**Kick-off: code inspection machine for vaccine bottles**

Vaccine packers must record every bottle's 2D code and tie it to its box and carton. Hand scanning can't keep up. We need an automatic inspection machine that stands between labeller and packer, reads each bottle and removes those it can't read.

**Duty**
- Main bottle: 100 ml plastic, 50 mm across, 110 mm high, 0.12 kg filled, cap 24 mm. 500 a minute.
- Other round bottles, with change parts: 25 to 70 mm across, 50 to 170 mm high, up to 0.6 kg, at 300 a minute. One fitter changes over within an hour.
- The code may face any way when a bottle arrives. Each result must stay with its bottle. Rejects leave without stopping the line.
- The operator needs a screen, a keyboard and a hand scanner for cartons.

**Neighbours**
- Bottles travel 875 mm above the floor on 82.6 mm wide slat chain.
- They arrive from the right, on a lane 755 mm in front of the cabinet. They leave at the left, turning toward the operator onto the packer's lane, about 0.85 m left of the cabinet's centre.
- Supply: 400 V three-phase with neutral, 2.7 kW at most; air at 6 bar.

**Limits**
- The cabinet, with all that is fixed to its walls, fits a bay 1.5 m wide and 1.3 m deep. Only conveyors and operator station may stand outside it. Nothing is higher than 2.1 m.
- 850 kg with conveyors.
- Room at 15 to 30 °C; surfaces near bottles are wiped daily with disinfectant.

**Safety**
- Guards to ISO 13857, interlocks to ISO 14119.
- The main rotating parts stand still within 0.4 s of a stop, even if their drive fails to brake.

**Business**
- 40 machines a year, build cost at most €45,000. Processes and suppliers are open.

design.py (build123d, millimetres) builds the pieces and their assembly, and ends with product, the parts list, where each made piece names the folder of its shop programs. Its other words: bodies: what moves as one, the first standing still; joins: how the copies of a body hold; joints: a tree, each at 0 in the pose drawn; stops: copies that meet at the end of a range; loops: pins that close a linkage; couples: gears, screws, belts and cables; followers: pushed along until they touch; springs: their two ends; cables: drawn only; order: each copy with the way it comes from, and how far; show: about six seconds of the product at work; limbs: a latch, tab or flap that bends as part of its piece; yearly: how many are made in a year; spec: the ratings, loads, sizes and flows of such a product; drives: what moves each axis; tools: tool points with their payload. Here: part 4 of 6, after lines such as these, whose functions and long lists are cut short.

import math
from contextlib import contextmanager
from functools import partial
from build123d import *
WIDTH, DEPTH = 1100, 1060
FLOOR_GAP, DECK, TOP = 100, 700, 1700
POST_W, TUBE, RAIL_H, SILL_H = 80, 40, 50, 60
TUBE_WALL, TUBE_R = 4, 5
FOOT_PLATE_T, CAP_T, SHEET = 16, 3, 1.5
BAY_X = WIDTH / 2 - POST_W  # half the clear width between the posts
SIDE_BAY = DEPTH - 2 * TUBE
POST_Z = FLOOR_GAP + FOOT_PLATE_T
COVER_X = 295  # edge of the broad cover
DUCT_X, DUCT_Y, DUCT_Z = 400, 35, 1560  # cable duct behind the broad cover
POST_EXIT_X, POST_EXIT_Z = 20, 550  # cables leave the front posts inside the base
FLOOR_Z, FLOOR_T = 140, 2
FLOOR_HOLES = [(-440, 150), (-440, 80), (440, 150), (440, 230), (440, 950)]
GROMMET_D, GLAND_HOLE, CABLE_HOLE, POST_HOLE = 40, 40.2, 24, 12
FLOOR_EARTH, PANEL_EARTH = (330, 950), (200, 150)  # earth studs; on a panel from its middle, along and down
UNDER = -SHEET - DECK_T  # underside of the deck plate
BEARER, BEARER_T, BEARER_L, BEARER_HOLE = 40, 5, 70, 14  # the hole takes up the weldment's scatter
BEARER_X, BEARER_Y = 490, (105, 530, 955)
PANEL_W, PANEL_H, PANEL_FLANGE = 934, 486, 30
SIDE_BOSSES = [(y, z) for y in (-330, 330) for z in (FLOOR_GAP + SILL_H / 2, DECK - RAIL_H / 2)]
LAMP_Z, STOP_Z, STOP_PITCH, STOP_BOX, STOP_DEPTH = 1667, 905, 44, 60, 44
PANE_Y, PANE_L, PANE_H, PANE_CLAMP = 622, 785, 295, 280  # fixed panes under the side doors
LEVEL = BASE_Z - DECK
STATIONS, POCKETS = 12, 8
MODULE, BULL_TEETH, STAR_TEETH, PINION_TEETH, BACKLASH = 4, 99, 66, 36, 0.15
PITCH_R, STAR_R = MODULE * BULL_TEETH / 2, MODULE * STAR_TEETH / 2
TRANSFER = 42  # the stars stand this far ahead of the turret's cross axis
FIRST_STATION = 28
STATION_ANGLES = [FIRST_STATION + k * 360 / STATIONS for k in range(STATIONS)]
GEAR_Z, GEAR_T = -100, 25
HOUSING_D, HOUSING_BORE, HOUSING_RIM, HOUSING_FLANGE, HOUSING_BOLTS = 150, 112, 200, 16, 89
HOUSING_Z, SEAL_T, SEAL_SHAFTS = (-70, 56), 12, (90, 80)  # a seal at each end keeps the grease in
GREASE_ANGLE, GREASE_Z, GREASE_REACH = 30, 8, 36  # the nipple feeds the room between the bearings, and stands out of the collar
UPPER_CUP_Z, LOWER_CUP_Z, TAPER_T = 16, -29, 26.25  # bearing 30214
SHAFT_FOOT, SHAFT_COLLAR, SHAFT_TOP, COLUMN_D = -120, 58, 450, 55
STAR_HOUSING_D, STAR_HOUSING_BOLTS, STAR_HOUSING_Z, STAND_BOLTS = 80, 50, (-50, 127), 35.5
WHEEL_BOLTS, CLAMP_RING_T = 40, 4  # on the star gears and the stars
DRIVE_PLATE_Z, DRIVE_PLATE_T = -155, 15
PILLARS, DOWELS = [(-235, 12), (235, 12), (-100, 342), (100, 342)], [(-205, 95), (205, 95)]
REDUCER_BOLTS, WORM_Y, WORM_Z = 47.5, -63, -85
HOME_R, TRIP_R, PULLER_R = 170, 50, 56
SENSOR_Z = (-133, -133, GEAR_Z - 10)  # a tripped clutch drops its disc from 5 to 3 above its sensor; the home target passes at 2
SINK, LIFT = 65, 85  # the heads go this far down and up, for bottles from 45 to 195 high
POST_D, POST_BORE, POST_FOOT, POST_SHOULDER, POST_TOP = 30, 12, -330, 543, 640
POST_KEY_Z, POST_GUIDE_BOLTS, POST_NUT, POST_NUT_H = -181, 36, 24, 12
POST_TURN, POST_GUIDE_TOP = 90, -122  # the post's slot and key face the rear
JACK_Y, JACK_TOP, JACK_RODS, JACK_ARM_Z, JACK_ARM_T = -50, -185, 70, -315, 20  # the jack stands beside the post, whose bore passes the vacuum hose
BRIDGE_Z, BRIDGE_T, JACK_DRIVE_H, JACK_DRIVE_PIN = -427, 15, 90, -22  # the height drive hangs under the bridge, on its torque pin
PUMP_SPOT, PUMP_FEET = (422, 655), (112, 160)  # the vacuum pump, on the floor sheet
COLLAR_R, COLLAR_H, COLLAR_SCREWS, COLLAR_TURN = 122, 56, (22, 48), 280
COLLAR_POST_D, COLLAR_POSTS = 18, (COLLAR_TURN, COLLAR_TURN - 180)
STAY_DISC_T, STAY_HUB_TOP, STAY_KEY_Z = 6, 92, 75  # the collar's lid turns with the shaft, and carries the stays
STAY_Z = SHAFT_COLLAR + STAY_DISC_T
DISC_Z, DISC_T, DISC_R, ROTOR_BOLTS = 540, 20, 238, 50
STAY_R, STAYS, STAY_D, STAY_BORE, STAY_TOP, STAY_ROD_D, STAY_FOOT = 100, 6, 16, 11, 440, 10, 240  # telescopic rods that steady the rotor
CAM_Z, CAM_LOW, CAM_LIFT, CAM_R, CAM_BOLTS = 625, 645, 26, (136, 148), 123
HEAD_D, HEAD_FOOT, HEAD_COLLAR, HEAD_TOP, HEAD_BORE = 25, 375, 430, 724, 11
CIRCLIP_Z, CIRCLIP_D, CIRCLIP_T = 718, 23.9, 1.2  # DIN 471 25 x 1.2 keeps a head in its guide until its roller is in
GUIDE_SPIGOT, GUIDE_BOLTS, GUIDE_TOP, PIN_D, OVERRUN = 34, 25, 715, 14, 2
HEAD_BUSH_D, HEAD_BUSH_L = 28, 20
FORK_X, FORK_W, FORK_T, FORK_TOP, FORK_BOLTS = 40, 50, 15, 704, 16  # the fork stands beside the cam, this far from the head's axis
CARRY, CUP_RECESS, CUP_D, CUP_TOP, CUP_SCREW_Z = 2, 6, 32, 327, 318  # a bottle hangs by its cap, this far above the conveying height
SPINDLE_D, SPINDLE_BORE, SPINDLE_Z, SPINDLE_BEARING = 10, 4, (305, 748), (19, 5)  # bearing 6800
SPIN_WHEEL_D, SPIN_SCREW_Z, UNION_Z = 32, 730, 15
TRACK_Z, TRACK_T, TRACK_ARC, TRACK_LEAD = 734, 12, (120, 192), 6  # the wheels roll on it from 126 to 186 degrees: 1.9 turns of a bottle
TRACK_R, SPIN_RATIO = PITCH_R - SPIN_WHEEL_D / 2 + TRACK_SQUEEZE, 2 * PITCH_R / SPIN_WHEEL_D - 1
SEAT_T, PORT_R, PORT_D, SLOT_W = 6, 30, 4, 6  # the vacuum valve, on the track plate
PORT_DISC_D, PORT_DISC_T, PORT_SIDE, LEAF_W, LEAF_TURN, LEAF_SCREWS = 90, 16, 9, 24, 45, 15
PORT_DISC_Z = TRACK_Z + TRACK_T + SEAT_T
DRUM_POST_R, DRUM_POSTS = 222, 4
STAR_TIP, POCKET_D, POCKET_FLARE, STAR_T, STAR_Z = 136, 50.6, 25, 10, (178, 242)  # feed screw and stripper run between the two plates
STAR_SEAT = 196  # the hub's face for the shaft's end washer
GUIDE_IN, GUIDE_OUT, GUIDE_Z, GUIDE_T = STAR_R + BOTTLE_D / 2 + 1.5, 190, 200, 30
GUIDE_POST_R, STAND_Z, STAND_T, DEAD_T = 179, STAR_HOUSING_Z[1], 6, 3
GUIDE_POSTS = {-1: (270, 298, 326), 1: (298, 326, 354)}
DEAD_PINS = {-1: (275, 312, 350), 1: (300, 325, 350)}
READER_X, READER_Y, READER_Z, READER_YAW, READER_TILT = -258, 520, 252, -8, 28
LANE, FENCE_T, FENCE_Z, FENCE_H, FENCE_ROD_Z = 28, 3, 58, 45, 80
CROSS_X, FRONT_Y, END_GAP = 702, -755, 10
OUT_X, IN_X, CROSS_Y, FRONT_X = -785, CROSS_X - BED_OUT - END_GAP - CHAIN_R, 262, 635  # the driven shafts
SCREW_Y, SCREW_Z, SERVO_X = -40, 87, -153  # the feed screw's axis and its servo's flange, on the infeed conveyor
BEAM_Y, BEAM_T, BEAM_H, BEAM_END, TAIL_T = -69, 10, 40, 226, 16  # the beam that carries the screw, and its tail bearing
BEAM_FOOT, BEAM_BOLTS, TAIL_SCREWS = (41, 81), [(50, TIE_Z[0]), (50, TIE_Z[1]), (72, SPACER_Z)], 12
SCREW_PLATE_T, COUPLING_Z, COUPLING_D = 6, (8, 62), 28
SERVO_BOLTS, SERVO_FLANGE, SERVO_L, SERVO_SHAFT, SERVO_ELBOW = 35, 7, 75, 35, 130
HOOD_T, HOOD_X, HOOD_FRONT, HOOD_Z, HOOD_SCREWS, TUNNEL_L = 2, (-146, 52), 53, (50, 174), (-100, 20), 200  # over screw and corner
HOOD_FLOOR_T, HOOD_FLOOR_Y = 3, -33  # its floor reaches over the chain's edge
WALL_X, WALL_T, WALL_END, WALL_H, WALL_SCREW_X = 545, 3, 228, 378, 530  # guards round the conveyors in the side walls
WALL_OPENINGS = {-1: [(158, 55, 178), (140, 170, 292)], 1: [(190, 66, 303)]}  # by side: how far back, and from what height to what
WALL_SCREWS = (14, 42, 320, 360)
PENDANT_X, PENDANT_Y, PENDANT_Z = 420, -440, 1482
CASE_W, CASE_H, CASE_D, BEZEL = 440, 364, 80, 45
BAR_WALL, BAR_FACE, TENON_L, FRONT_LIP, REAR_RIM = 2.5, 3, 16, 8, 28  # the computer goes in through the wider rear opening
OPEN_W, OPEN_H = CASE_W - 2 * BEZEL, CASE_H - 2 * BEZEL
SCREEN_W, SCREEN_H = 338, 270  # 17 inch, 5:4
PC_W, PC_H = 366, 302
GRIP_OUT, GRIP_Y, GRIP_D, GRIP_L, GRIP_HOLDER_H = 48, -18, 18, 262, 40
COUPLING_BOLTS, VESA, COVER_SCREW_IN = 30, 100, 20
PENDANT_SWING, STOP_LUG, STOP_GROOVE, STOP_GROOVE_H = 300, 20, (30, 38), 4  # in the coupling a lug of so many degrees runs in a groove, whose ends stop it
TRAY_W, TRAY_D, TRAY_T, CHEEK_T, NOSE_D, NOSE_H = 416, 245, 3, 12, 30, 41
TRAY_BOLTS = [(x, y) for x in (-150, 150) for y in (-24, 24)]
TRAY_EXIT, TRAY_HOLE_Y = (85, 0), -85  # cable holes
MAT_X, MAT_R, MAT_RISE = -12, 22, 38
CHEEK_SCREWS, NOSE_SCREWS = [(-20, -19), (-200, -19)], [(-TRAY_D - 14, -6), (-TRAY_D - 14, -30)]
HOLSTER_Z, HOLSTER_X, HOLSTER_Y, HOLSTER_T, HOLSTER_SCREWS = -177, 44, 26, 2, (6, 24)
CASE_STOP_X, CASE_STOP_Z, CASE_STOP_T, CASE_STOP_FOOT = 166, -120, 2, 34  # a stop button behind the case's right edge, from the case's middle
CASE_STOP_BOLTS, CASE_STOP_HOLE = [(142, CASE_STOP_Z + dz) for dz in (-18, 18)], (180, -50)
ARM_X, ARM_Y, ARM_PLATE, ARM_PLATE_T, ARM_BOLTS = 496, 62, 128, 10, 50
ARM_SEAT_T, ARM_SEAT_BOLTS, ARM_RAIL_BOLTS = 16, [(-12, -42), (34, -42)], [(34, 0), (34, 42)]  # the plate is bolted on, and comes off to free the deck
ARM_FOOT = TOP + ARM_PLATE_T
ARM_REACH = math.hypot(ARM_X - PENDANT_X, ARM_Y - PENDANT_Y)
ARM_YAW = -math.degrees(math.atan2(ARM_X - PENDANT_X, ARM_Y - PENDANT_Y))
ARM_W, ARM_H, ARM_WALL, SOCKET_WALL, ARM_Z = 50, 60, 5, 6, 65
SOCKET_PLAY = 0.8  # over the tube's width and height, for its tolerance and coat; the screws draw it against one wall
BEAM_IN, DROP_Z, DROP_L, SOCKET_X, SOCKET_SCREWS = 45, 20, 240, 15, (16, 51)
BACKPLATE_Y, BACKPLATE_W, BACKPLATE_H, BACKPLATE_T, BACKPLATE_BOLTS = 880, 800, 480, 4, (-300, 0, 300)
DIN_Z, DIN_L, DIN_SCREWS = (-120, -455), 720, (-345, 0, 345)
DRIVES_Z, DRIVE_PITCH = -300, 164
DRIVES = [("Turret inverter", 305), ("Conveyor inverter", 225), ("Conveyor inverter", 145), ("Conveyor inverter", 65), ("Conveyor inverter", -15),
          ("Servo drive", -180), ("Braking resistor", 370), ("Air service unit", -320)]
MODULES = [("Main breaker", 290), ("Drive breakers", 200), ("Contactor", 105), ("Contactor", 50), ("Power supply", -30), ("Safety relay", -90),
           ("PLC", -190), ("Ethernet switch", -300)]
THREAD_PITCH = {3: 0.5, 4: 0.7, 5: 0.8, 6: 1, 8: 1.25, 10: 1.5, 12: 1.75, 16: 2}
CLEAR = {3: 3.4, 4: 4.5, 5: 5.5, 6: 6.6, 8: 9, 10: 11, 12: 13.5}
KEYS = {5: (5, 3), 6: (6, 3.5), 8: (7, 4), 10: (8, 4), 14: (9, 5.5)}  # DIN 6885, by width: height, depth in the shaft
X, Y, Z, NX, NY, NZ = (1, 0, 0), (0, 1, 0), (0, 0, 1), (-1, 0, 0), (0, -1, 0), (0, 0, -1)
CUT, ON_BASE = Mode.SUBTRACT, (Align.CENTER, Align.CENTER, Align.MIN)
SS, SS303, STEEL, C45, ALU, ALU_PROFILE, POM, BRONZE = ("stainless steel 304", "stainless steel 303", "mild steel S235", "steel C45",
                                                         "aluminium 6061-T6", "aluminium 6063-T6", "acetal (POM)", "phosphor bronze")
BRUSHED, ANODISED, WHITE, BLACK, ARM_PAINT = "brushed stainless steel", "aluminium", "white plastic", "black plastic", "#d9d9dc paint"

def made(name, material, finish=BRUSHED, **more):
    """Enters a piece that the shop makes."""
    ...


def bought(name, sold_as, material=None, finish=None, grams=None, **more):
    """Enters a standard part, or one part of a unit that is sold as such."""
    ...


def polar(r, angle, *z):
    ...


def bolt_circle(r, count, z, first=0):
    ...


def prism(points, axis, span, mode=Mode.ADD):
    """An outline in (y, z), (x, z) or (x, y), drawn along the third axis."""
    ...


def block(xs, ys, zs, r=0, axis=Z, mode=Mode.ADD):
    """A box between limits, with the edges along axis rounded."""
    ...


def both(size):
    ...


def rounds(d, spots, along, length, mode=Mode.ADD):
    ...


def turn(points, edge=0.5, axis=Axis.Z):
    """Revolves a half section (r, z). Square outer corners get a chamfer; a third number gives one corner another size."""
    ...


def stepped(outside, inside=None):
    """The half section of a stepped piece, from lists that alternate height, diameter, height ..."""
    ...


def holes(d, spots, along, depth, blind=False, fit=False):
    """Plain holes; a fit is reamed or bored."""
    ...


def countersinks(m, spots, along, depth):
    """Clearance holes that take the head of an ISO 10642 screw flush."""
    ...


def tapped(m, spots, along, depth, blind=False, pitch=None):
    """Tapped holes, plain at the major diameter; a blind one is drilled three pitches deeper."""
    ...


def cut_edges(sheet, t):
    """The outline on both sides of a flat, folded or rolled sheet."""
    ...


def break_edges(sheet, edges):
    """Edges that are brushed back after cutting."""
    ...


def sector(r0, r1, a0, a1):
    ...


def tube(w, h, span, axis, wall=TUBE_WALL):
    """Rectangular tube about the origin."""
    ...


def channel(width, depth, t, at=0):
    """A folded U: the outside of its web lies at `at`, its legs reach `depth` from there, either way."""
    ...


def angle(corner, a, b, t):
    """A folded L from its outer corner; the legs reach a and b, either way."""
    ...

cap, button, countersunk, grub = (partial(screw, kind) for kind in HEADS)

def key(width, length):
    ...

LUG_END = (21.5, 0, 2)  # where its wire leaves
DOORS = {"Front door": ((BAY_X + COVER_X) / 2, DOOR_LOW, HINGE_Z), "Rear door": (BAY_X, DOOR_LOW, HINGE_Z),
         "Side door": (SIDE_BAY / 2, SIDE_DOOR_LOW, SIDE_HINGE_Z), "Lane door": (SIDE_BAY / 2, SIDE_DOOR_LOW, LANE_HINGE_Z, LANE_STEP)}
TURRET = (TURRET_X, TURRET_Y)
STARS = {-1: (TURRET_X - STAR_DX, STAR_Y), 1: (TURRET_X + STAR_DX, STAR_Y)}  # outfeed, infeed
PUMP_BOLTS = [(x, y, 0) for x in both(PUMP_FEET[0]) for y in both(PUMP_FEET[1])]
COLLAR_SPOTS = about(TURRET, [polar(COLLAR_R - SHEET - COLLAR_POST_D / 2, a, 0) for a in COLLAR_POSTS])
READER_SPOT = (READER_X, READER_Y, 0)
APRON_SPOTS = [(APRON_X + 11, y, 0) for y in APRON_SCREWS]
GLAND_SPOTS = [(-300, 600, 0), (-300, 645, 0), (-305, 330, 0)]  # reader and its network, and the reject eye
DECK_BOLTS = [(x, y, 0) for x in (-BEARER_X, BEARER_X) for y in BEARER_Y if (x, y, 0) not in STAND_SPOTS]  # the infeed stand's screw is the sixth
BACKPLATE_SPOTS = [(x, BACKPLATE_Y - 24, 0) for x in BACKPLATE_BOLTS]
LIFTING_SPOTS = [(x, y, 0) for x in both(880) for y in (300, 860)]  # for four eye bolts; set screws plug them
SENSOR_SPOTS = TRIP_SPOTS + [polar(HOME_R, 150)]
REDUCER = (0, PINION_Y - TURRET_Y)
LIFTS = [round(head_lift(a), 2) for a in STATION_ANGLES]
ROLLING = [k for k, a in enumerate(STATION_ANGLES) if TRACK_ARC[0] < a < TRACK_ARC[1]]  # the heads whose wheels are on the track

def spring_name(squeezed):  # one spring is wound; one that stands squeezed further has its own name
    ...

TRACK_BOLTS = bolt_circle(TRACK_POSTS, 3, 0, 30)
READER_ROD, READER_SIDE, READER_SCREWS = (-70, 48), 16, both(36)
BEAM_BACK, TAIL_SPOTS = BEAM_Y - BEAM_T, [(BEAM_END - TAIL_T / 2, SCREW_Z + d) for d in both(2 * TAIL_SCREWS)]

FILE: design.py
@made("Screw plate", SS)
def make_screw_plate():  # it carries the servo, and closes the hood's end
    t = SCREW_PLATE_T
    with BuildPart() as plate:
        block((0, t), (BEAM_BACK, HOOD_FRONT), HOOD_Z, 3, X)
        holes(50.4, [(0, SCREW_Y, SCREW_Z)], X, t)
        tapped(5, [(0, SCREW_Y + u, SCREW_Z + v) for u, v, _ in bolt_circle(SERVO_BOLTS, 4, 0, 45)], X, t)
    return plate.part


CROSS_ON_INFEED, HOOD_EDGE = IN_X - CROSS_X, HOOD_FRONT - 2 * HOOD_T - 1
TUNNEL_W = 2 * (LANE + FENCE_T + 2 * HOOD_T)


@made("Screw hood", SS)
def make_screw_hood():
    t, back = HOOD_T, BEAM_BACK - HOOD_T
    with BuildPart() as hood:
        prism([(y + (back + HOOD_FRONT) / 2, *rest) for y, *rest in channel(HOOD_FRONT - back, HOOD_Z[0] - HOOD_Z[1], t, HOOD_Z[1])], X, HOOD_X)
        block((HOOD_X[0], CROSS_ON_INFEED + TUNNEL_W / 2 + 7), (HOOD_EDGE, HOOD_FRONT), HOOD_Z, mode=CUT)  # the bottles' way in
        holes(CLEAR[4], [(x, back, SCREW_Z) for x in HOOD_SCREWS], Y, t)
    return hood.part


@made("Hood floor", SS)
def make_hood_floor():  # it closes the hood from below, between its rear wall and the chains
    start, end, foot = SERVO_X + SCREW_PLATE_T, HOOD_X[1], BEAM_FOOT[0]
    with BuildPart() as floor:
        prism([(start, BEAM_BACK), (foot, BEAM_BACK), (foot, BEAM_Y), (end, BEAM_Y), (end, HOOD_FLOOR_Y, 3), (start, HOOD_FLOOR_Y)], Z, (HOOD_Z[0], HOOD_Z[0] + HOOD_FLOOR_T))
    return floor.part


@made("Entry hood", SS)
def make_entry_hood():  # with the cross rails under its walls it makes a tunnel ahead of the screw
    with BuildPart() as hood:
        prism(channel(TUNNEL_W, FENCE_Z + FENCE_H + 2 - HOOD_Z[1], HOOD_T, HOOD_Z[1]), Y, (0, TUNNEL_L))
    return hood.part


def lane_guard(side):
    """Closes a side wall between post, pane and door, round the conveyor; its outer face is x = 0."""
    with BuildPart() as guard:
        prism(angle((0, TUBE), -side * 26, WALL_END - TUBE, WALL_T), Z, (0, WALL_H))
        for reach, low, high in WALL_OPENINGS[side]:
            block(both(60), (0, reach), (low, high), mode=CUT)
        holes(CLEAR[5], [(side * (WALL_SCREW_X - WALL_X), TUBE, z) for z in WALL_SCREWS], Y, WALL_T)
        break_edges(guard.part, cut_edges(guard.part, WALL_T))
    return guard.part


@made("Outfeed guard", SS)
def make_outfeed_guard():
    return lane_guard(-1)


@made("Infeed guard", SS)
def make_infeed_guard():
    return lane_guard(1)


# ======== Support arm: from the top of the arm plate, the beam toward -y
SOCKET_W, SOCKET_H = ARM_W + 2 * SOCKET_WALL, ARM_H + 2 * SOCKET_WALL
BEAM_L = ARM_REACH - 2 * BEAM_IN
ARM_BOLT_SPOTS = [(x, y) for x in both(2 * ARM_BOLTS) for y in both(2 * ARM_BOLTS)]
CABLE_WAY = 36


@made("Arm seat", SS)
def make_arm_seat():  # it caps the front right post
    with BuildPart() as seat:
        block((BAY_X - ARM_X, WIDTH / 2 - ARM_X), (-ARM_Y, TUBE - ARM_Y), (-ARM_SEAT_T, 0), TUBE_R)
        tapped(8, [(*p, 0) for p in ARM_SEAT_BOLTS], NZ, ARM_SEAT_T)
    return seat.part


@made("Arm plate", SS)
def make_arm_plate():
    with BuildPart() as plate:
        block(both(ARM_PLATE), both(ARM_PLATE), (0, ARM_PLATE_T), 6)
        holes(CABLE_WAY, [(0, 0, 0)], Z, ARM_PLATE_T)
        tapped(8, [(*p, ARM_PLATE_T) for p in ARM_BOLT_SPOTS], NZ, ARM_PLATE_T)
        countersinks(8, [(*p, ARM_PLATE_T) for p in ARM_SEAT_BOLTS + ARM_RAIL_BOLTS], NZ, ARM_PLATE_T)
    return plate.part


def socket_screws(plane):
    """Countersinks in a fitting's wall; the plane lies on its face, z outward, y along the tube from its end."""
    with Locations(*[plane * Pos(x, y) for x in both(2 * SOCKET_X) for y in SOCKET_SCREWS]):
        CounterSinkHole(CLEAR[5] / 2, 5.65, SOCKET_WALL + 0.5, 90)


def beam_socket(way):
    """The level socket of a fitting, toward y = way, with the cable's passage."""
    block(both(SOCKET_W), (-way * SOCKET_H / 2, way * (BEAM_IN + 64)), (ARM_Z - SOCKET_H / 2, ARM_Z + SOCKET_H / 2), 12, X)
    block(both(ARM_W + SOCKET_PLAY), (way * BEAM_IN, way * (BEAM_IN + 65)), (ARM_Z - ARM_H / 2 - SOCKET_PLAY, ARM_Z + ARM_H / 2), TUBE_R, Y, CUT)
    block(both(ARM_W - 8), (-way * 24, way * (BEAM_IN + 1)), (ARM_Z - 26, ARM_Z + 26), 10, X, CUT)
    socket_screws(Plane((0, way * BEAM_IN, ARM_Z + SOCKET_H / 2), x_dir=(way, 0, 0), z_dir=Z))


def drop_socket(end, way):
    """The upright socket for the tube that ends at z = end and leaves toward z = way."""
    block(both(ARM_W + SOCKET_PLAY), (-ARM_H / 2, ARM_H / 2 + SOCKET_PLAY), (end, end + way * 65), TUBE_R, Z, CUT)
    socket_screws(Plane((0, -SOCKET_H / 2, end), x_dir=(way, 0, 0), z_dir=NY))


ARM_BASE = "support arm system 50 x 60: swivel base with friction ring and stops"
COUPLING = "support arm system 50 x 60: swivel coupling with friction ring and stops"


@bought("Arm base", ARM_BASE, "aluminium A380", ARM_PAINT, 620)
def make_arm_base():
    with BuildPart() as base:
        block(both(ARM_PLATE), both(ARM_PLATE), (0, 8), 12)
        turn(stepped([0, 84, 16, 48, 22, 56, 26], [0, CABLE_WAY, 26]), 0)
        rounds(CABLE_WAY, [(0, 0, 0)], Z, 26, CUT)
        holes(CLEAR[8], [(*p, 0) for p in ARM_BOLT_SPOTS], Z, 8)
    return base.part


@bought("Arm swivel", ARM_BASE, "aluminium A380", ARM_PAINT, 760)
def make_arm_swivel():
    with BuildPart() as swivel:
        turn([(24.03, 16), (42, 16), (42, 28), (30, 40), (CABLE_WAY / 2, 40), (CABLE_WAY / 2, 26.1), (28.1, 26.1), (28.1, 21.95), (24.03, 21.95)], 0)
        beam_socket(-1)
        rounds(CABLE_WAY, [(0, 0, 26)], Z, 20, CUT)
    return swivel.part


DROP_TOP = PENDANT_Z + DROP_Z + DROP_L - ARM_FOOT


@bought("Arm elbow", "support arm system 50 x 60: elbow 90 degrees", "aluminium A380", ARM_PAINT, 780)
def make_arm_elbow():
    with BuildPart() as elbow:
        block(both(SOCKET_W), both(SOCKET_H), (DROP_TOP - 56, ARM_Z - 20), 8)
        beam_socket(1)
        drop_socket(DROP_TOP, -1)
        block(both(ARM_W - 8), both(44), (DROP_TOP - 1, ARM_Z - 10), 6, mode=CUT)
    return elbow.part


@bought("Coupling socket", COUPLING, "aluminium A380", ARM_PAINT, 420)
def make_coupling_socket():
    with BuildPart() as socket:
        block(both(SOCKET_W), both(SOCKET_H), (18, DROP_Z + 64), 8)
        turn([(22.03, 10), (42, 10), (42, 17), (39, 19), (CABLE_WAY / 2, 19), (CABLE_WAY / 2, 17.1), (26.1, 17.1), (26.1, 14), (22.03, 14)], 0)  # the flange's collar hangs on this ledge
        rounds(CABLE_WAY, [(0, 0, 17)], Z, 5, CUT)
        drop_socket(DROP_Z, 1)
        extrude(Pos(0, 0, 10) * sector(*STOP_GROOVE, *[a - ARM_YAW for a in both(PENDANT_SWING + STOP_LUG)]), amount=STOP_GROOVE_H, dir=Z, mode=CUT)
    return socket.part


@bought("Coupling flange", COUPLING, "aluminium A380", ARM_PAINT, 150)
def make_coupling_flange():
    with BuildPart() as flange:
        turn(stepped([0, 84, 9.95, 44, 14, 52, 17], [0, CABLE_WAY, 17]), 0)
        extrude(Pos(0, 0, 9) * sector(STOP_GROOVE[0] + 0.5, STOP_GROOVE[1] - 0.5, *both(STOP_LUG)), amount=STOP_GROOVE_H + 0.5, dir=Z)
        tapped(6, bolt_circle(COUPLING_BOLTS, 4, 0, 45), Z, 9.9)
    return flange.part


def arm_tube(length, screws):
    with BuildPart() as part:
        tube(ARM_W, ARM_H, (0, length), Z, ARM_WALL)
        tapped(5, [(x, -ARM_H / 2, z) for x in both(2 * SOCKET_X) for s in screws for z in (s, length - s)], Y, ARM_WALL)
    return part.part


@made("Arm beam", STEEL, ARM_PAINT)
def make_arm_beam():
    return arm_tube(BEAM_L, SOCKET_SCREWS)


@made("Arm drop", STEEL, ARM_PAINT)
def make_arm_drop():
    return arm_tube(DROP_L, SOCKET_SCREWS)


# ======== Pendant. Frame bars lie along x with their outer face on z = 0
def bar_wall(depth, lip=0):
    """Half of a bar's section: the bevel, and a wall of that depth with its lip."""
    y = CASE_D / 2
    end = [(y - lip, -depth), (y - lip, BAR_WALL - depth), (y - BAR_WALL, BAR_WALL - depth)] if lip else [(y - BAR_WALL, -depth)]
    return [(y - 8, 0), (y, -10), (y, -depth), *end, (y - BAR_WALL, -11), (y - 9, -BAR_FACE)]


BAR_SECTION = bar_wall(REAR_RIM) + [(-y, z) for y, z in bar_wall(BEZEL, FRONT_LIP)[::-1]]
GRIP_SPOTS = both(GRIP_L - GRIP_HOLDER_H)


@made("Top bar", ALU_PROFILE, ANODISED)
def make_top_bar():
    with BuildPart() as bar:
        prism(BAR_SECTION, X, both(OPEN_W))
        holes(CABLE_HOLE, [(0, 0, 0)], NZ, BAR_FACE)
        holes(CLEAR[6], bolt_circle(COUPLING_BOLTS, 4, 0, 45), NZ, BAR_FACE)
    return bar.part


@made("Bottom bar", ALU_PROFILE, ANODISED)
def make_bottom_bar():
    with BuildPart() as bar:
        prism(BAR_SECTION, X, both(OPEN_W))
        holes(20, [(-TRAY_EXIT[0], TRAY_EXIT[1], 0)], NZ, BAR_FACE)
        holes(CLEAR[5], [(*p, 0) for p in TRAY_BOLTS], NZ, BAR_FACE)
    return bar.part


def side_bar(holster):
    with BuildPart() as bar:
        prism(BAR_SECTION, X, both(OPEN_H))
        holes(CLEAR[6], [(x, GRIP_Y, 0) for x in GRIP_SPOTS], NZ, BAR_FACE)
        if holster:
            holes(CLEAR[4], [(-CASE_H / 2 - HOLSTER_Z + 18, y, 0) for y in HOLSTER_SCREWS], NZ, BAR_FACE)
    return bar.part


@made("Left bar", ALU_PROFILE, ANODISED)
def make_left_bar():
    return side_bar(False)


@made("Right bar", ALU_PROFILE, ANODISED)
def make_right_bar():
    return side_bar(True)


def case_corner(rear):
    tenon, clear = both(CASE_D - 2 * BAR_WALL - 0.3), BAR_WALL + 0.5 - BEZEL
    with BuildPart() as corner:
        prism([(-BEZEL, -BEZEL), (0, -BEZEL), (0, -12), (-12, 0), (-BEZEL, 0)], Y, both(CASE_D))
        chamfer([e for f in corner.faces().filter_by(Axis.Y) for e in f.edges() if min(e.center().X, e.center().Z) > 1 - BEZEL], 5)
        block((-BEZEL - TENON_L, -BEZEL), tenon, (clear, -13))
        block((clear, -13), tenon, (-BEZEL - TENON_L, -BEZEL))
        block((-2 * BEZEL, -17), both(44), (-2 * BEZEL, -17), 4, Y, CUT)
        block((-2 * BEZEL, (PC_W - CASE_W) / 2 + 2), (rear * (FRONT_LIP - CASE_D / 2), rear * CASE_D), (-2 * BEZEL, (PC_H - CASE_H) / 2 + 2), 2, Y, CUT)  # room for the computer
        holes(2.7, [(-COVER_SCREW_IN, rear * CASE_D / 2, -COVER_SCREW_IN)], (0, -rear, 0), 14)
    return corner.part


@made("Right-hand corner", "PA12", BLACK)
def make_right_hand_corner():
    return case_corner(1)


@made("Left-hand corner", "PA12", BLACK)
def make_left_hand_corner():
    return case_corner(-1)


@made("Grip holder", ALU, ANODISED)
def make_grip_holder():
    with BuildPart() as holder:
        with BuildSketch() as plan:
            with Locations((GRIP_OUT, 0)):
                Circle(12)
            Rectangle(GRIP_OUT, 14, align=(Align.MIN, Align.CENTER))
            fillet([v for v in plan.vertices() if 1 < v.X < GRIP_OUT], 6)
        extrude(amount=GRIP_HOLDER_H / 2, both=True)
        holes(GRIP_D + 0.1, [(GRIP_OUT, 0, GRIP_HOLDER_H / 2)], NZ, GRIP_HOLDER_H)
        tapped(6, [(0, 0, 0)], X, 14, blind=True)
    return holder.part


@made("Grip", ALU, ANODISED)
def make_grip():
    with BuildPart() as grip:
        Cylinder(GRIP_D / 2, GRIP_L)
    return grip.part


COVER_SPOTS = [(x, z) for x in both(CASE_W - 2 * COVER_SCREW_IN) for z in both(CASE_H - 2 * COVER_SCREW_IN)]
VESA_SPOTS = [(x, z) for x in both(VESA) for z in both(VESA)]  # VESA 100


@made("Case back", "aluminium 5052-H32", ANODISED)
def make_case_back():
    with BuildPart() as back:
        block(both(CASE_W - 24), (0, 2), both(CASE_H - 24), 10, Y)
        holes(CLEAR[4], [(x, 0, z) for x, z in VESA_SPOTS + CASE_STOP_BOLTS], Y, 2)
        holes(3.9, [(x, 0, z) for x, z in COVER_SPOTS], Y, 2)
        holes(POST_HOLE, [(CASE_STOP_HOLE[0], 0, CASE_STOP_HOLE[1])], Y, 2)
        break_edges(back.part, back.faces().sort_by(Axis.Y)[-1].outer_wire().edges())
    return back.part


CASE_STOP_Y = STOP_BOX / 2 + 2 * CASE_STOP_T  # from the case's back


@made("Stop bracket", SS)
def make_stop_bracket():
    t = CASE_STOP_T
    with BuildPart() as bracket:
        prism(angle((CASE_STOP_X, 0), -CASE_STOP_FOOT, CASE_STOP_Y + STOP_BOX / 2, t), Z, [CASE_STOP_Z + dz for dz in both(STOP_BOX)])
        holes(CLEAR[4], [(x, 0, z) for x, z in CASE_STOP_BOLTS], Y, t)
        holes(CLEAR[4], [(CASE_STOP_X, CASE_STOP_Y, CASE_STOP_Z + dz) for dz in both(STOP_PITCH)], NX, t)
    return bracket.part


PC = "fanless open-frame panel PC 17 inch with touch screen, 24 V 45 W, VESA 100"


@bought("Panel PC", PC, "aluminium", "black paint", 3600)
def make_panel_pc():
    face = FRONT_LIP - CASE_D / 2
    with BuildPart() as pc:
        block(both(PC_W), (face, face + 22), both(PC_H), 2, Y)
        block(both(260), (face + 22, CASE_D / 2), both(180), 6, Y)
        block(both(SCREEN_W + 3), (face, face + 2), both(SCREEN_H + 3), mode=CUT)
        tapped(4, [(x, CASE_D / 2, z) for x, z in VESA_SPOTS], NY, 10)
    return pc.part


@bought("Screen", PC, "glass", "#dfe3ee plastic", 420)
def make_screen():
    with BuildPart() as screen:
        block(both(SCREEN_W), (FRONT_LIP + 0.5 - CASE_D / 2, FRONT_LIP + 2 - CASE_D / 2), both(SCREEN_H))
    return screen.part


# Keyboard tray: from the underside of the case
@made("Tray", "aluminium 5052-H32", ANODISED)
def make_tray():
    with BuildPart() as tray:
        prism(channel(TRAY_W, -30, TRAY_T), Y, (-TRAY_D, CASE_D / 2))
        holes(CLEAR[5], [(*p, 0) for p in TRAY_BOLTS], NZ, TRAY_T)
        holes(20, [(*TRAY_EXIT, 0)], NZ, TRAY_T)
        holes(20, [(TRAY_EXIT[0], TRAY_HOLE_Y, 0)], NZ, TRAY_T)
        for side in (-1, 1):
            holes(CLEAR[4], [(side * TRAY_W / 2, y, z) for y, z in CHEEK_SCREWS], (-side, 0, 0), TRAY_T)
        break_edges(tray.part, cut_edges(tray.part, TRAY_T))
    return tray.part


NOSE_SECTION = [(0, 3), (-NOSE_D, 3, 12), (-NOSE_D, 3 - NOSE_H, 5), (0, 3 - NOSE_H)]
NOSE_VOID = [(-3, -11, 1), (3 - NOSE_D, -11, 1), (3 - NOSE_D, -25, 1), (-3, -25, 1)]

@made("Tray nose", ALU_PROFILE, ANODISED)
def make_tray_nose():
    with BuildPart() as nose:
        prism(NOSE_SECTION, X, both(TRAY_W))
        prism(NOSE_VOID, X, both(TRAY_W), CUT)
        for side in (-1, 1):
            tapped(4, [(side * TRAY_W / 2, y + TRAY_D, z) for y, z in NOSE_SCREWS], (-side, 0, 0), 10, blind=True)
    return nose.part


@made("Tray cheek", POM, BLACK)
def make_tray_cheek():
    front = -TRAY_D - NOSE_D - 1
    with BuildPart() as cheek:
        prism([(CASE_D / 2, 0, 3), (-CASE_D / 2 - 4, 0, 8), (-CASE_D / 2 - 16, 4, 8), (front, 4, 12), (front, 2 - NOSE_H, 5), (CASE_D / 2, 2 - NOSE_H, 3)], X, both(CHEEK_T))
        holes(CLEAR[4], [(CHEEK_T / 2, y, z) for y, z in CHEEK_SCREWS + NOSE_SCREWS], NX, CHEEK_T)
    return cheek.part


@made("Tray mat", "rubber NBR", "black rubber")
def make_tray_mat():  # under the mouse it curls up against the case
    with BuildPart() as mat:
        back, half = -CASE_D / 2 - 1, TRAY_W / 2 - 5
        prism([(-half, 1 - TRAY_D, 8), (half, 1 - TRAY_D, 8), (half, back - MAT_R), (-half, back - MAT_R)], Z, (0, 2))
        prism([(back - MAT_R - 1, 0), (back, 0, MAT_R), (back, MAT_RISE), (back - 2, MAT_RISE), (back - 2, 2, MAT_R - 2), (back - MAT_R - 1, 2)], X, (MAT_X, half))
        holes(20, [(TRAY_EXIT[0], TRAY_HOLE_Y, 0)], Z, 2)
    return mat.part


@bought("Keyboard", "compact USB keyboard, 78 keys", "ABS", "#b9b48f plastic", 380)
def make_keyboard():
    with BuildPart() as board:
        block(both(268), both(112), (0, 12), 6)
        with Locations((0, 0, 12)):
            with GridLocations(19, 19, 13, 5):
                Box(16, 16, 5, align=ON_BASE)
    return board.part


@bought("Mouse", "USB mouse", "ABS", BLACK, 85)
def make_mouse():
    with BuildPart() as mouse:
        for z, long, wide, back in ((0, 50, 28, 0), (8, 52, 30, 0), (20, 46, 27, -2), (29, 32, 19, -6), (34, 12, 7, -9)):
            with BuildSketch(Plane.XY.offset(z)):
                with Locations((0, back)):
                    Ellipse(wide, long)
        loft()
        rounds(18, [(-3, 24, 22)], X, 6)
    return mouse.part


@made("Holster", SS, "black paint")
def make_holster():
    with BuildPart() as holster:
        prism(angle((0, 0), HOLSTER_X + 30, -28, HOLSTER_T), Y, (-3, HOLSTER_Y + 29))
        holes(40, [(HOLSTER_X, HOLSTER_Y, 0)], NZ, HOLSTER_T)
        holes(CLEAR[4], [(0, y, -18) for y in HOLSTER_SCREWS], X, HOLSTER_T)
    return holster.part


@bought("Hand scanner", "hand-held 2D code scanner, USB", "ABS", BLACK, 170)
def make_hand_scanner():
    with BuildPart() as scanner:
        block((-34, 36), (-26, 52), (0, 62), 18, Y)
        fillet(scanner.faces().sort_by(Axis.Y)[0].edges(), 10)
        for z, x, r in ((2, 0, 19), (-30, 2, 16), (-62, 5, 13), (-78, 6, 14)):
            with BuildSketch(Plane.XY.offset(z)):
                with Locations((x, 0)):
                    Circle(r)
        loft()
    return scanner.part


# ======== Assembly: each fit() places copies, puts them in a body, joins them and enters their step of the order
COPIES, BODIES = {}, {"frame": []}
JOINS, JOINTS, STOPS, COUPLES, FOLLOWERS, SPRINGS, LIMBS, MOTORS = [], [], [], [], [], [], [], []
HERE, ORDER = [(Location(), "frame")], [[]]
TURN_X, TURN_Y, TURN_Z = Rot(180, 0, 0), Rot(0, 180, 0), Rot(0, 0, 180)


def at(origin, z, x=None):
    return Plane(origin=origin, x_dir=x, z_dir=z).location


def up(z):
    return Pos(0, 0, z)


def spun(a):
    return Rot(0, 0, a)


def spot(*p):
    return [round(c, 3) for c in (HERE[-1][0] * Pos(*p)).position]


def heading(v):
    return [round(c, 6) for c in (HERE[-1][0] * Pos(*v)).position - HERE[-1][0].position]


@contextmanager
def within(place=Location(), body=None):
    HERE.append((HERE[-1][0] * place, body or HERE[-1][1]))
    yield
    HERE.pop()


def onward(*moves):
    """The last step's further moves, out into the open."""
    last = ORDER[-1][-1]
    way, travel = last.pop("from"), last.pop("travel")
    last["path"] = [[c * travel for c in way], *map(heading, moves)]


def step(names, way, travel):
    how = {"in_place": way} if isinstance(way, str) else {"from": heading(way), "travel": travel} if ORDER[-1] else {}
    ORDER[-1].append({"put": names, **how})


@contextmanager
def group(name, way, travel):
    """What is built aside, and goes in as one."""
    ORDER.append([])
    yield
    steps = ORDER.pop()
    ORDER[-1].append({"group": name, "steps": steps})
    step([f"@{name}"], way, travel)


def copy(piece, place=Location(), body=None):
    COPIES.setdefault(piece, []).append(HERE[-1][0] * place)
    name = f"{piece}-{len(COPIES[piece])}"
    BODIES.setdefault(body or HERE[-1][1], []).append(name)
    return name


def join(kind, name, others):
    JOINS.extend([name, other, kind] for other in (others if isinstance(others, list) else [others]))


def fit(piece, places=Location(), way=Z, travel=60, body=None, **joins):
    """One copy, or a list of them, that comes in from `way`."""
    names = [copy(piece, place, body) for place in (places if isinstance(places, list) else [places])]
    step(names, way, travel)
    for name in names:
        for kind, others in joins.items():
            join(kind, name, others)
    return names if isinstance(places, list) else names[0]


def unit(parts, way=Z, travel=60):
    """The parts of one bought unit, each (piece, place, body)."""
    names = [copy(*part) for part in parts]
    step(names, way, travel)
    return names


def screws(name, spots, along, body=None, travel=None):
    return fit(name, [at(s, -Vector(along)) for s in spots], -Vector(along), travel or float(name.split("x")[-1]) + 4, body)


def bearing(number, z, way, inner, outer, seat):
    rings = unit([(f"Bearing {number} inner ring", up(z), inner), (f"Bearing {number} outer ring", up(z), outer)], way, 25)
    join("press", rings[1], seat)
    return rings[0]


def keyed(width, length, z, d):
    return fit(key(width, length), Pos(d / 2 - KEYS[width][1], 0, z), X, 8)


def joint(name, kind, on, where=(0, 0, 0), axis=Z, **more):
    """A joint that moves the body of the same name."""
    JOINTS.append({"name": name, "type": kind, "on": on, "moves": name, "at": spot(*where), "axis": heading(axis), **more})


def motor(name, by, rated, peak, speed, **more):
    MOTORS.append({"joint": name, "by": by, "rated": rated, "peak": peak, "speed": speed, **more})


def mesh(towards, tooth, teeth, mate):
    """Where a tooth of the mate stands, if the gear has one at `tooth` and the mate lies `towards`."""
    return towards + 180 + (towards - tooth) * teeth / mate + 180 / mate


# Each face of the cabinet: x along it, y inward
FACES = {"front": Location(), "rear": Pos(0, DEPTH) * TURN_Z, "left": Pos(-WIDTH / 2, DEPTH / 2) * spun(-90), "right": Pos(WIDTH / 2, DEPTH / 2) * spun(90)}
SIDES, ENDS = ("left", "right"), ("front", "rear")
FRAME, EARTHS = {}, []
HUNG = {"front": ((-BAY_X, "Front door", ("front", "left")), (COVER_X, "Front door", "mullion")),  # each door's hinge edge, and what it hangs on
        "rear": ((-BAY_X, "Rear door", ("rear", "right")), (BAY_X, "Rear door", ("rear", "left"))),
        "left": ((-SIDE_BAY / 2, "Side door", ("rear", "left")), (SIDE_BAY / 2, "Lane door", ("front", "left"))),
        "right": ((-SIDE_BAY / 2, "Lane door", ("front", "right")), (SIDE_BAY / 2, "Side door", ("rear", "right")))}
PANES = {face: Pos((PANE_Y - DEPTH / 2) * s, TUBE / 2, DECK) for face, s in zip(SIDES, (-1, 1))}
ON_PANEL = Pos(*PANEL_EARTH, SHEET) * spun(90)


def earth(sheet, place):
    """A stud of its own for a sheet's earth wire."""
    with within(place):
        fit("Earth stud", travel=10, weld=sheet)
        fit("Earth lug", up(1), travel=12)
        fit("Lock nut M6", up(1.8), travel=12)
        EARTHS.append([spot(LUG_END[0] + lead, 0, LUG_END[2] + 1) for lead in (30, 0)])


def build_frame():
    floor = fit("Floor sheet", up(FLOOR_Z))
    earth(floor, Pos(*FLOOR_EARTH, FLOOR_Z + FLOOR_T) * TURN_Z)
    for face, place in FACES.items():
        with within(place):
            FRAME[face, "sill"] = fit("Sill" if face in ENDS else "Side sill", Pos(0, TUBE / 2, FLOOR_GAP + SILL_H / 2), NY, weld=floor)
    for (end, side), piece in {("front", "left"): "Lamp post", ("front", "right"): "Stop post", ("rear", "left"): "Rear post", ("rear", "right"): "Supply post"}.items():
        with within(Pos((WIDTH - POST_W) / 2 * (1 if side == "right" else -1), TUBE / 2 if end == "front" else DEPTH - TUBE / 2)):
            FRAME[end, side] = corner = fit(piece, up(POST_Z) * spun(180 * (piece == "Supply post")), weld=[FRAME[end, "sill"], FRAME[side, "sill"]])
            if piece != "Stop post":
                fit("Post cap", up(TOP - CAP_T), weld=corner)
            fit("Foot plate", up(FLOOR_GAP), NZ, weld=corner)
            levelling_foot("Foot", "Nut M16", FLOOR_GAP - 14.8, "foot " + corner)
    for face, place in FACES.items():
        posts = [FRAME[face, s] for s in SIDES] if face in ENDS else [FRAME[e, face] for e in ENDS]
        kind = face.title() if face in ENDS else "Side"
        with within(place):
            FRAME[face, "deck"] = fit(f"{kind} deck rail", Pos(0, TUBE / 2, DECK - RAIL_H / 2), NY, weld=posts)
            FRAME[face, "top"] = fit(f"{face.title()} top rail", Pos(0, TUBE / 2, TOP - RAIL_H / 2), NY, weld=posts)
            if face in ENDS:
                fit("Panel stop", Pos(0, PANEL_FLANGE, DECK - RAIL_H), NZ, weld=FRAME[face, "deck"])
            else:
                fit("Deck bearer", [at((y - DEPTH / 2, TUBE, DECK + UNDER), NZ, NX) for y in BEARER_Y], Y, weld=FRAME[face, "deck"])
                for x, z in SIDE_BOSSES:
                    fit("Panel boss", at((x, 0, z), NY), NY, weld=FRAME[face, "sill" if z < DECK / 2 else "deck"])
    fit("Cable grommet", Pos(DUCT_X, TUBE / 2, DECK - RAIL_H), NZ, 10)
    fit("Cable grommet", Pos(DUCT_X, TUBE / 2, DECK - TUBE_WALL), Z, 10)
    rails = [FRAME["front", "deck"], FRAME["front", "top"]]
    FRAME["mullion"] = mullion = fit("Mullion", Pos(COVER_X + TUBE / 2, TUBE / 2, DECK), NY, weld=rails)
    fit("Duct back", at((COVER_X + TUBE, DUCT_Y, DECK), NY, X), Y, weld=[mullion, FRAME["front", "right"]])
    fit("Broad cover", at((COVER_X, 0, DECK), NY, X), NY, weld=[mullion, FRAME["front", "right"]])
    fit("Arm seat", Pos(ARM_X, ARM_Y, TOP), weld=[FRAME["front", "right"], FRAME["right", "top"], FRAME["front", "top"]])
    for face, place in FACES.items():
        with within(place):
            for hand, (edge, piece, carrier) in zip((1, -1), HUNG[face]):
                FRAME[face, hand] = fit("Hinge leaf", [Pos(edge, 0) * p for p in hinge_places(piece, hand)], NY, 20, weld=FRAME[carrier])
            if face in SIDES:
                FRAME[face, "clamps"] = fit("Pane clamp", [PANES[face] * Pos(x, 0) for x in (-PANE_CLAMP, PANE_CLAMP)], weld=FRAME[face, "deck"])
    fit("Floor gland", [Pos(x, y, FLOOR_Z) * TURN_X for x, y in FLOOR_HOLES], NZ, 20)
    fit("Gland nut", [Pos(x, y, FLOOR_Z + FLOOR_T) for x, y in FLOOR_HOLES], Z, 20)
    fit("Grommet", at((DUCT_X, DUCT_Y, DUCT_Z), NY), Y, 10)
    fit("Post grommet", [at((x, TUBE, POST_EXIT_Z), NY) for x in both(WIDTH - POST_W - 2 * POST_EXIT_X)], Y, 10)
    fit("Post grommet", at(((WIDTH - POST_W) / 2 - POST_EXIT_X, DEPTH - TUBE, POST_EXIT_Z), Y), NY, 10)


def hinge_places(door, hand):
    return [up(z) * (TURN_Y if hand < 0 else Location()) for z in DOORS[door][2]]


def levelling_foot(kind, nut, nut_z, name):
    with group(name, NZ, 60):
        unit([(f"{kind} stud",), (f"{kind} base",)])
        fit(nut, up(nut_z))


def build_main_bearing():
    with within(Pos(*TURRET)):
        housing = fit("Main housing", way=Z, travel=80)
        screws(cap(10, 35), bolt_circle(HOUSING_BOLTS, 6, HOUSING_FLANGE), NZ)
        upper = unit([("Taper bearing cup", up(UPPER_CUP_Z)), ("Taper bearing cone", up(UPPER_CUP_Z), "turret")])
        lower = unit([("Taper bearing cup", up(LOWER_CUP_Z) * TURN_X), ("Taper bearing cone", up(LOWER_CUP_Z) * TURN_X, "turret")], NZ)
        # Both lips point up: the lower one holds the grease, the upper one lets a surplus out and keeps wash water off
        seals = [fit("Shaft seal", up(HOUSING_Z[1]) * TURN_X), fit("Lower shaft seal", up(HOUSING_Z[0] + 1 + SEAL_T) * TURN_X, NZ)]
        join("press", housing, [upper[0], lower[0], *seals])
        joint("turret", "hinge", "frame")
        with within(spun(FIRST_STATION), "turret"):
            shaft = fit("Main shaft", travel=200, press=[upper[1], lower[1]])
            fit("Post bush", up(SHAFT_TOP), press=shaft)
            keyed(14, 28, GEAR_Z + 17, 70)
            fit("Gear spacer", way=NZ)
            gear = fit("Bull gear", up(GEAR_Z), NZ)
            fit("Shaft nut", up(GEAR_Z - 14), NZ)
            screws(cap(8, 16), [polar(HOME_R, 0, GEAR_Z)], Z)
    return gear


STAR_NAMES = {-1: "outfeed star", 1: "infeed star"}


def star_angles(side):
    """Plan angles of a pocket that is timed to the stations, and of the gear tooth and keyway nearest to it."""
    towards = 270 + side * (90 - TRANSFER)
    pocket = (towards + 180 + (towards - FIRST_STATION) * BULL_TEETH / STAR_TEETH) % (360 / POCKETS)
    tooth, pitch = mesh(towards, FIRST_STATION, BULL_TEETH, STAR_TEETH), 360 / STAR_TEETH
    return pocket, tooth + round((pocket - tooth) / pitch) * pitch


def clamp_ring(z, length):
    fit("Clamp ring", up(z))
    screws(cap(6, length), bolt_circle(WHEEL_BOLTS, 4, z + CLAMP_RING_T, 45), NZ)


def build_star_drive(side, bull_gear):
    name, (low, high) = STAR_NAMES[side], STAR_HOUSING_Z
    with within(Pos(*STARS[side])):
        housing = fit("Star housing")
        screws(cap(8, 30), bolt_circle(STAR_HOUSING_BOLTS, 4, 12, 45), NZ)
        rings = [bearing("6206", low, NZ, name, None, housing), bearing("6206", high - 16, Z, name, None, housing)]
        joint(name, "hinge", "frame")
        with within(spun(star_angles(side)[1]), name):
            fit("Star shaft", travel=280, press=rings)
            keyed(8, 40, GEAR_Z + 10, 30)
            with group(f"{name} clutch", NZ, 100):
                fit("Torque limiter")
                gear = fit("Star gear", up(GEAR_Z))
                clamp_ring(GEAR_Z + GEAR_T, 40)
            screws(grub(6, 8), [(-23, 0, -62)], X)
    COUPLES.append({"follows": name, "drive": "turret", "ratio": -BULL_TEETH / STAR_TEETH, "between": [gear, bull_gear]})


def build_drive(bull_gear, deck):
    top = DRIVE_PLATE_Z + DRIVE_PLATE_T
    with within(Pos(*TURRET)):
        fit("Drive dowel", [Pos(*p, top) for p in DOWELS], NZ, 140, press=deck)
        fit("Drive pillar", [Pos(*p, top) for p in PILLARS], NZ, 140)
        with group("drive plate", NZ, 140):
            fit("Drive plate", up(DRIVE_PLATE_Z))
            with within(Pos(*REDUCER, DRIVE_PLATE_Z)):
                phase = spun(mesh(90, FIRST_STATION, BULL_TEETH, PINION_TEETH))
                _, stator, output, rotor = unit([("Reducer case",), ("Main motor",), ("Reducer output", phase, "pinion"), ("Main motor rotor", Location(), "motor rotor")], NZ, 100)
                screws(cap(8, 25), bolt_circle(REDUCER_BOLTS, 4, DRIVE_PLATE_T, 45), NZ)
                joint("pinion", "hinge", "frame")
                joint("motor rotor", "hinge", "frame", (0, WORM_Y, WORM_Z), X)
                with within(up(WORM_Z - 51)):
                    unit([("Encoder body",), ("Encoder hub", up(-1) * TURN_X, "pinion")], NZ)
                    screws(grub(4, 4), [(10, 0, -43)], NX, "pinion")
                    screws(cap(4, 10), [(x, 0, -2) for x in both(76)], Z)
            with within(Pos(*REDUCER, GEAR_Z) * phase, "pinion"):
                keyed(8, 36, GEAR_T - 23, 25)
                pinion = fit("Pinion")
                end_washer(GEAR_T + 2)
            fit("Post guide", way=NZ)
            screws(cap(6, 25), bolt_circle(POST_GUIDE_BOLTS, 4, DRIVE_PLATE_Z - 12, 45), Z)
            fit("Proximity sensor", [Pos(*p, z) for p, z in zip(SENSOR_SPOTS, SENSOR_Z)], NZ)
            fit("Thin nut M12x1", [Pos(*p, DRIVE_PLATE_Z - 4) for p in SENSOR_SPOTS], NZ)
            fit("Jack rod", [Pos(x, JACK_Y, BRIDGE_Z + BRIDGE_T) for x in (-JACK_RODS, JACK_RODS)], NZ)
            screws(cap(8, 30), [(x, JACK_Y, top) for x in (-JACK_RODS, JACK_RODS)], NZ)
        screws(cap(12, 150), [(*p, DRIVE_PLATE_Z) for p in PILLARS], Z)
    COUPLES.append({"follows": "pinion", "drive": "turret", "ratio": -BULL_TEETH / PINION_TEETH, "between": [pinion, bull_gear]})
    COUPLES.append({"follows": "motor rotor", "drive": "pinion", "ratio": 10, "between": [rotor, output], "unit": True})
    motor("turret", [stator, rotor], 115, 170, 300, brake=True)  # 5.1 N m x 27.5 x 0.82


def end_washer(z, travel=60):
    fit("End washer", up(z), Z, travel)
    screws(cap(8, 20), [(0, 0, z + 5)], NZ, travel=travel + 10)


JACK_TURNS = [way / THREAD_PITCH[16] * 360 for way in (-SINK, LIFT)]


def build_jack():
    with within(Pos(*TURRET)):
        centre = fit("Centre post", spun(POST_TURN), Z, SHAFT_TOP - POST_FOOT + 30, "height")
        with within(spun(POST_TURN)):
            fit("Dog screw", at((31.5, 0, POST_KEY_Z), X), X, 25)
            fit("Thin nut M10", at((25, 0, POST_KEY_Z), X, Y), X, 12)
        with within(up(JACK_ARM_Z), "height"):
            with group("jack arm", NZ, 60):
                nut = fit("Jack nut", Pos(0, JACK_Y), NZ, press=fit("Jack arm"))
            fit("Post nut", up(-POST_NUT_H), NZ, 30)
        with within(Pos(0, JACK_Y)):
            lead = fit("Jack screw", way=NZ, travel=220, body="jack")
            seat, washer = unit([("Thrust bearing seat", up(BRIDGE_Z + BRIDGE_T)), ("Thrust bearing washer", up(BRIDGE_Z + BRIDGE_T + 6.2), "jack")], NZ, 130)
            join("press", washer, lead)
            bridge = fit("Jack bridge", up(BRIDGE_Z), NZ, 130)
            screws(cap(8, 30), [(x, 0, BRIDGE_Z) for x in (-JACK_RODS, JACK_RODS)], Z)
            fit("Jack bush", up(BRIDGE_Z) * TURN_X, NZ, 120, press=bridge)
            with within(up(BRIDGE_Z - 3.1)):
                drive = unit([("Height drive",), ("Height drive hub", TURN_X, "jack")], NZ, 110)
                screws(grub(5, 6), [(12, 0, 4 - JACK_DRIVE_H)], NX, "jack")
            joint("jack", "hinge", "frame", (0, 0, BRIDGE_Z), NZ, range=JACK_TURNS)
            motor("jack", drive, 2, 3, 600)  # lifting the rotor takes 1.1 N m
        joint("height", "slide", "frame", (0, 0, POST_KEY_Z), range=[-SINK, LIFT])
    COUPLES.append({"follows": "height", "drive": "jack", "ratio": THREAD_PITCH[16] / 360, "between": [nut, lead]})
    return centre


def build_electrics():
    with within(Pos(0, BACKPLATE_Y)), group("electrical panel", NZ, 60):
        fit("Backplate")
        rails = fit("Mounting rail", [up(z) for z in DIN_Z], Y)
        screws(button(4, 6), [(x, 1, z) for x in DIN_SCREWS for z in DIN_Z], NY)
        for piece, x in MODULES:
            fit(piece, Pos(x, 0, DIN_Z[0]), Y, 20, snap=rails[0])
        fit("Terminal row", up(DIN_Z[1]), Y, 20, snap=rails[1])
        for piece, x in DRIVES:
            fit(piece, Pos(x, 0, DRIVES_Z), Y, 20)
        screws(button(4, 8), [(x, 3, DRIVES_Z + dz) for _, x in DRIVES for dz in both(DRIVE_PITCH)], NY)
    screws(cap(8, 16), [(x, y, UNDER - BACKPLATE_T) for x, y, _ in BACKPLATE_SPOTS], Z)


def station(k):
    """x points to the turret's axis."""
    return spun(STATION_ANGLES[k]) * Pos(PITCH_R, 0) * TURN_Z


def build_stays():
    with within(Pos(*TURRET) * spun(FIRST_STATION), "turret"):
        keyed(10, 28, STAY_KEY_Z, COLUMN_D)
        with group("stay disc", Z, POST_TOP):
            fit("Stay hub", weld=fit("Stay disc", up(SHAFT_COLLAR)))
            for k, p in enumerate(bolt_circle(STAY_R, STAYS, 0), 1):
                with within(Pos(*p)), group(f"stay {k}", Z, 20):
                    stay = fit("Stay tube", weld=fit("Stay plug", up(STAY_Z)))
                    fit("Stay bush", up(STAY_TOP), press=stay)
            screws(countersunk(6, 16), bolt_circle(STAY_R, STAYS, SHAFT_COLLAR), Z)
        with within(spun(180)):
            screws(grub(8, 10), [(COLUMN_D / 2 + 10, 0, STAY_KEY_Z + 3)], NX)


def bearer_screw(x, y, length):
    outward, seat = (math.copysign(300, x), 0, 0), UNDER - BEARER_T - 2
    fit("Washer M10", Pos(x, y, seat), NZ, 85)
    onward(outward)
    screws(cap(10, length), [(x, y, seat)], Z, travel=85)
    onward(outward)


def build_pump():
    with within(Pos(*PUMP_SPOT, FLOOR_Z)):
        fit("Vacuum pump", up(FLOOR_T), Z, 30)
        onward((-150, 0, 0), (0, 0, TOP))
        screws(cap(6, 10), PUMP_BOLTS, Z)


def build_deck():
    with within(up(DECK)):
        with group("deck", Z, TOP - FLOOR_Z):
            plate = fit("Deck plate", up(-SHEET))
            fit("Deck skin", glue=plate)  # its edge and the flanges on it are sealed with silicone, which isn't drawn
            fit("Deck gland", [Pos(*s) for s in GLAND_SPOTS])
            fit("Collar post", [Pos(*s) * spun(a) for s, a in zip(COLLAR_SPOTS, COLLAR_POSTS)])
            fit("Reader post", Pos(*READER_SPOT))
            screws(cap(8, 30), [(x, y, UNDER) for x, y, _ in (*COLLAR_SPOTS, READER_SPOT)], Z)
            bull_gear = build_main_bearing()
            for side in STARS:
                build_star_drive(side, bull_gear)
            build_drive(bull_gear, plate)
            centre = build_jack()
            build_electrics()
            with within(Pos(*TURRET) * spun(COLLAR_TURN)):
                fit("Collar band", travel=POST_TOP + 10)
                for s in (-1, 1):
                    screws(button(4, 8), [(s * COLLAR_R, 0, z) for z in COLLAR_SCREWS], (-s, 0, 0))
            with within(Pos(*TURRET) * spun(GREASE_ANGLE)):
                fit("Grease nipple", at((HOUSING_RIM / 2, 0, GREASE_Z), X), X, 40)
            build_stays()
        for x, y, _ in DECK_BOLTS:
            bearer_screw(x, y, 25)
        screws(grub(12, 16), LIFTING_SPOTS, NZ)
        fit("Apron", travel=130)
        onward((0, -250, 0))
        screws(button(6, 12), [(x, y, SHEET) for x, y, _ in APRON_SPOTS], NZ)
    return centre


def build_star(side):
    """The guide stand and the star."""
    name, (pocket, keyway_angle), hand = STAR_NAMES[side], star_angles(side), TURN_Y if side == 1 else Location()
    kind, feet = name.split()[0].title(), [(-side * x, y) for x, y in (polar(GUIDE_POST_R, a) for a in GUIDE_POSTS[side])]
    with within(Pos(*STARS[side], DECK)):
        with group(f"{name} stand", Z, 250):
            stand = fit(f"{kind} stand plate", up(STAND_Z + STAND_T / 2) * hand)
            fit("Guide post", [Pos(*p) for p in feet], weld=stand)
            pins = fit("Dead plate pin", [Pos(-side * x, y, STAND_Z + STAND_T) for x, y in (polar(STAR_R, a) for a in DEAD_PINS[side])], weld=stand)
            fit(f"{kind} dead plate", up(LEVEL - DEAD_T / 2) * hand, Z, 80, weld=pins)
        screws(cap(4, 16), bolt_circle(STAND_BOLTS, 4, STAND_Z + STAND_T, 45), NZ)
        fit(f"{kind} guide", up(GUIDE_Z + GUIDE_T / 2) * hand)
        fit("Dome nut", [Pos(*p, GUIDE_Z + GUIDE_T) for p in feet], Z, 15)
        with within(spun(keyway_angle), name):
            keyed(8, 32, 172, 25)
            fit("Star hub", travel=110)
            end_washer(STAR_SEAT, 70)
            fit("Star plate", spun(pocket - keyway_angle) * up(STAR_Z[0]), Z, 90)
            fit("Clamp ring", up(STAR_Z[0] + STAR_T), Z, 80)
            fit("Star spacer", [Pos(*p) for p in bolt_circle(WHEEL_BOLTS, 4, STAR_Z[0] + STAR_T + CLAMP_RING_T, 45)])
            fit("Clamp ring", up(STAR_Z[1] - CLAMP_RING_T))
            fit("Star plate", spun(pocket - keyway_angle) * up(STAR_Z[1]))
            clamp_ring(STAR_Z[1] + STAR_T, 90)


def build_reader():
    with within(Pos(READER_X, READER_Y, DECK + READER_Z) * spun(READER_YAW)):
        fit("Cross clamp")
        screws(cap(5, 10), [(0, -17, 0)], Y)
        with within(Pos(0, READER_SIDE)):
            face = Pos(READER_ROD[1], 0, 0) * Rot(0, READER_TILT, 0)
            with group("reader", X, 85):
                rod = fit("Reader rod")
                with within(face):
                    fit("Reader plate", way=X, weld=rod)
                    fit("Code reader", way=X)
                    screws(button(4, 10), [(0, 0, z) for z in READER_SCREWS], X)
            onward((0, 0, TOP - DECK))
            screws(cap(5, 10), [(0, 15, 0)], NY)


def bottle(place, way=Z, travel=70, **joins):
    names = unit([("Bottle", place), ("Bottle cap", place)], way, travel)
    for kind, others in joins.items():
        join(kind, names[0], others)


def build_head(k):
    lift, head, spindle = LIFTS[k], f"head {k + 1}", f"spindle {k + 1}"
    with group(f"{head} guide", Z, 30):
        guide = fit("Head guide")
        fit("Head bush", up(DISC_Z), NZ, 25, press=guide)
        fit("Head bush", up(GUIDE_TOP - HEAD_BUSH_L), Z, 25, press=guide)
    screws(cap(5, 20), [(0, y, DISC_Z + DISC_T + 8) for y in both(2 * GUIDE_BOLTS)], NZ)
    fit("Head fork", Pos(FORK_X, 0), travel=30)
    screws(cap(6, 35), [(FORK_X, y, DISC_Z) for y in both(2 * FORK_BOLTS)], Z)
    joint(head, "slide", "rotor", (0, 0, DISC_Z), range=[round(-lift - OVERRUN, 2), round(CAM_LIFT + OVERRUN - lift, 2)])
    with within(up(lift), head):
        joint(spindle, "hinge", head, (0, 0, HEAD_FOOT))
        with group(head, NZ, HEAD_TOP - DISC_Z + 40):
            sleeve = fit("Head tube")
            spring = fit(spring_name(lift), up(HEAD_COLLAR), Z, HEAD_TOP - HEAD_COLLAR + 10)
            rings = [bearing("6800", HEAD_FOOT, NZ, spindle, None, sleeve), bearing("6800", HEAD_TOP - SPINDLE_BEARING[1], Z, spindle, None, sleeve)]
            with within(body=spindle):
                fit("Spindle", way=NZ, travel=SPINDLE_Z[1] - HEAD_FOOT + 10, glue=rings)  # with retaining compound
                unit([("Cup nipple", up(SPINDLE_Z[0])), ("Suction cup",)], NZ, 10)
                cup = fit("Cap cup", way=NZ, travel=100)
                screws(grub(5, 10), [(SPINDLE_D / 2 + 10, 0, CUP_SCREW_Z)], NX)
        fit("Head circlip", up(CIRCLIP_Z), Z, 40, snap=sleeve)
        with within(body=spindle):
            wheel = fit("Spin wheel", travel=30)
            screws(grub(5, 10), [(SPINDLE_D / 2 + 10, 0, SPIN_SCREW_Z)], NX)
        unit([("Union stem", up(SPINDLE_Z[1]), spindle), ("Union elbow", up(SPINDLE_Z[1]))], Z, 10)
        SPRINGS.append({"copy": spring, "from": [head, spot(0, 0, HEAD_COLLAR)], "to": ["rotor", spot(0, 0, DISC_Z - lift)]})
    return cup, wheel


def build_valve(wheels):
    """The spin track and the valve seat on the cam carrier, and the port disc that turns on it."""
    with within(up(TRACK_Z), "height"):
        with group("track", polar(-1, sum(TRACK_ARC) / 2, 0), 20):
            track = fit("Spin track", way=polar(1, sum(TRACK_ARC) / 2, 0), glue=fit("Track plate"))
            fit("Feed fitting", TURN_X, NZ, 12)
        onward((0, 0, 120))
        fit("Valve seat", up(TRACK_T))
        screws(countersunk(6, 30), [(x, y, TRACK_T + SEAT_T) for x, y, _ in TRACK_BOLTS], NZ)
    with within(spun(FIRST_STATION) * up(PORT_DISC_Z)):
        with group("port disc", Z, 60):
            fit("Port disc")
            for k in range(STATIONS):
                with within(spun(k * 360 / STATIONS)):
                    fit("Port fitting", at((PORT_DISC_D / 2, 0, PORT_SIDE), X, Y), X, 10)
        with within(spun(LEAF_TURN) * up(PORT_DISC_T)):
            fit("Valve leaf")
            screws(button(4, 8), bolt_circle(LEAF_SCREWS, 2, SHEET), NZ)
            screws(button(6, 12), bolt_circle(DRUM_POST_R, 2, SHEET), NZ)
    for k in ROLLING:
        COUPLES.append({"follows": f"spindle {k + 1}", "drive": "rotor", "ratio": SPIN_RATIO, "between": [wheels[k], track], "friction": True, "planet": True})
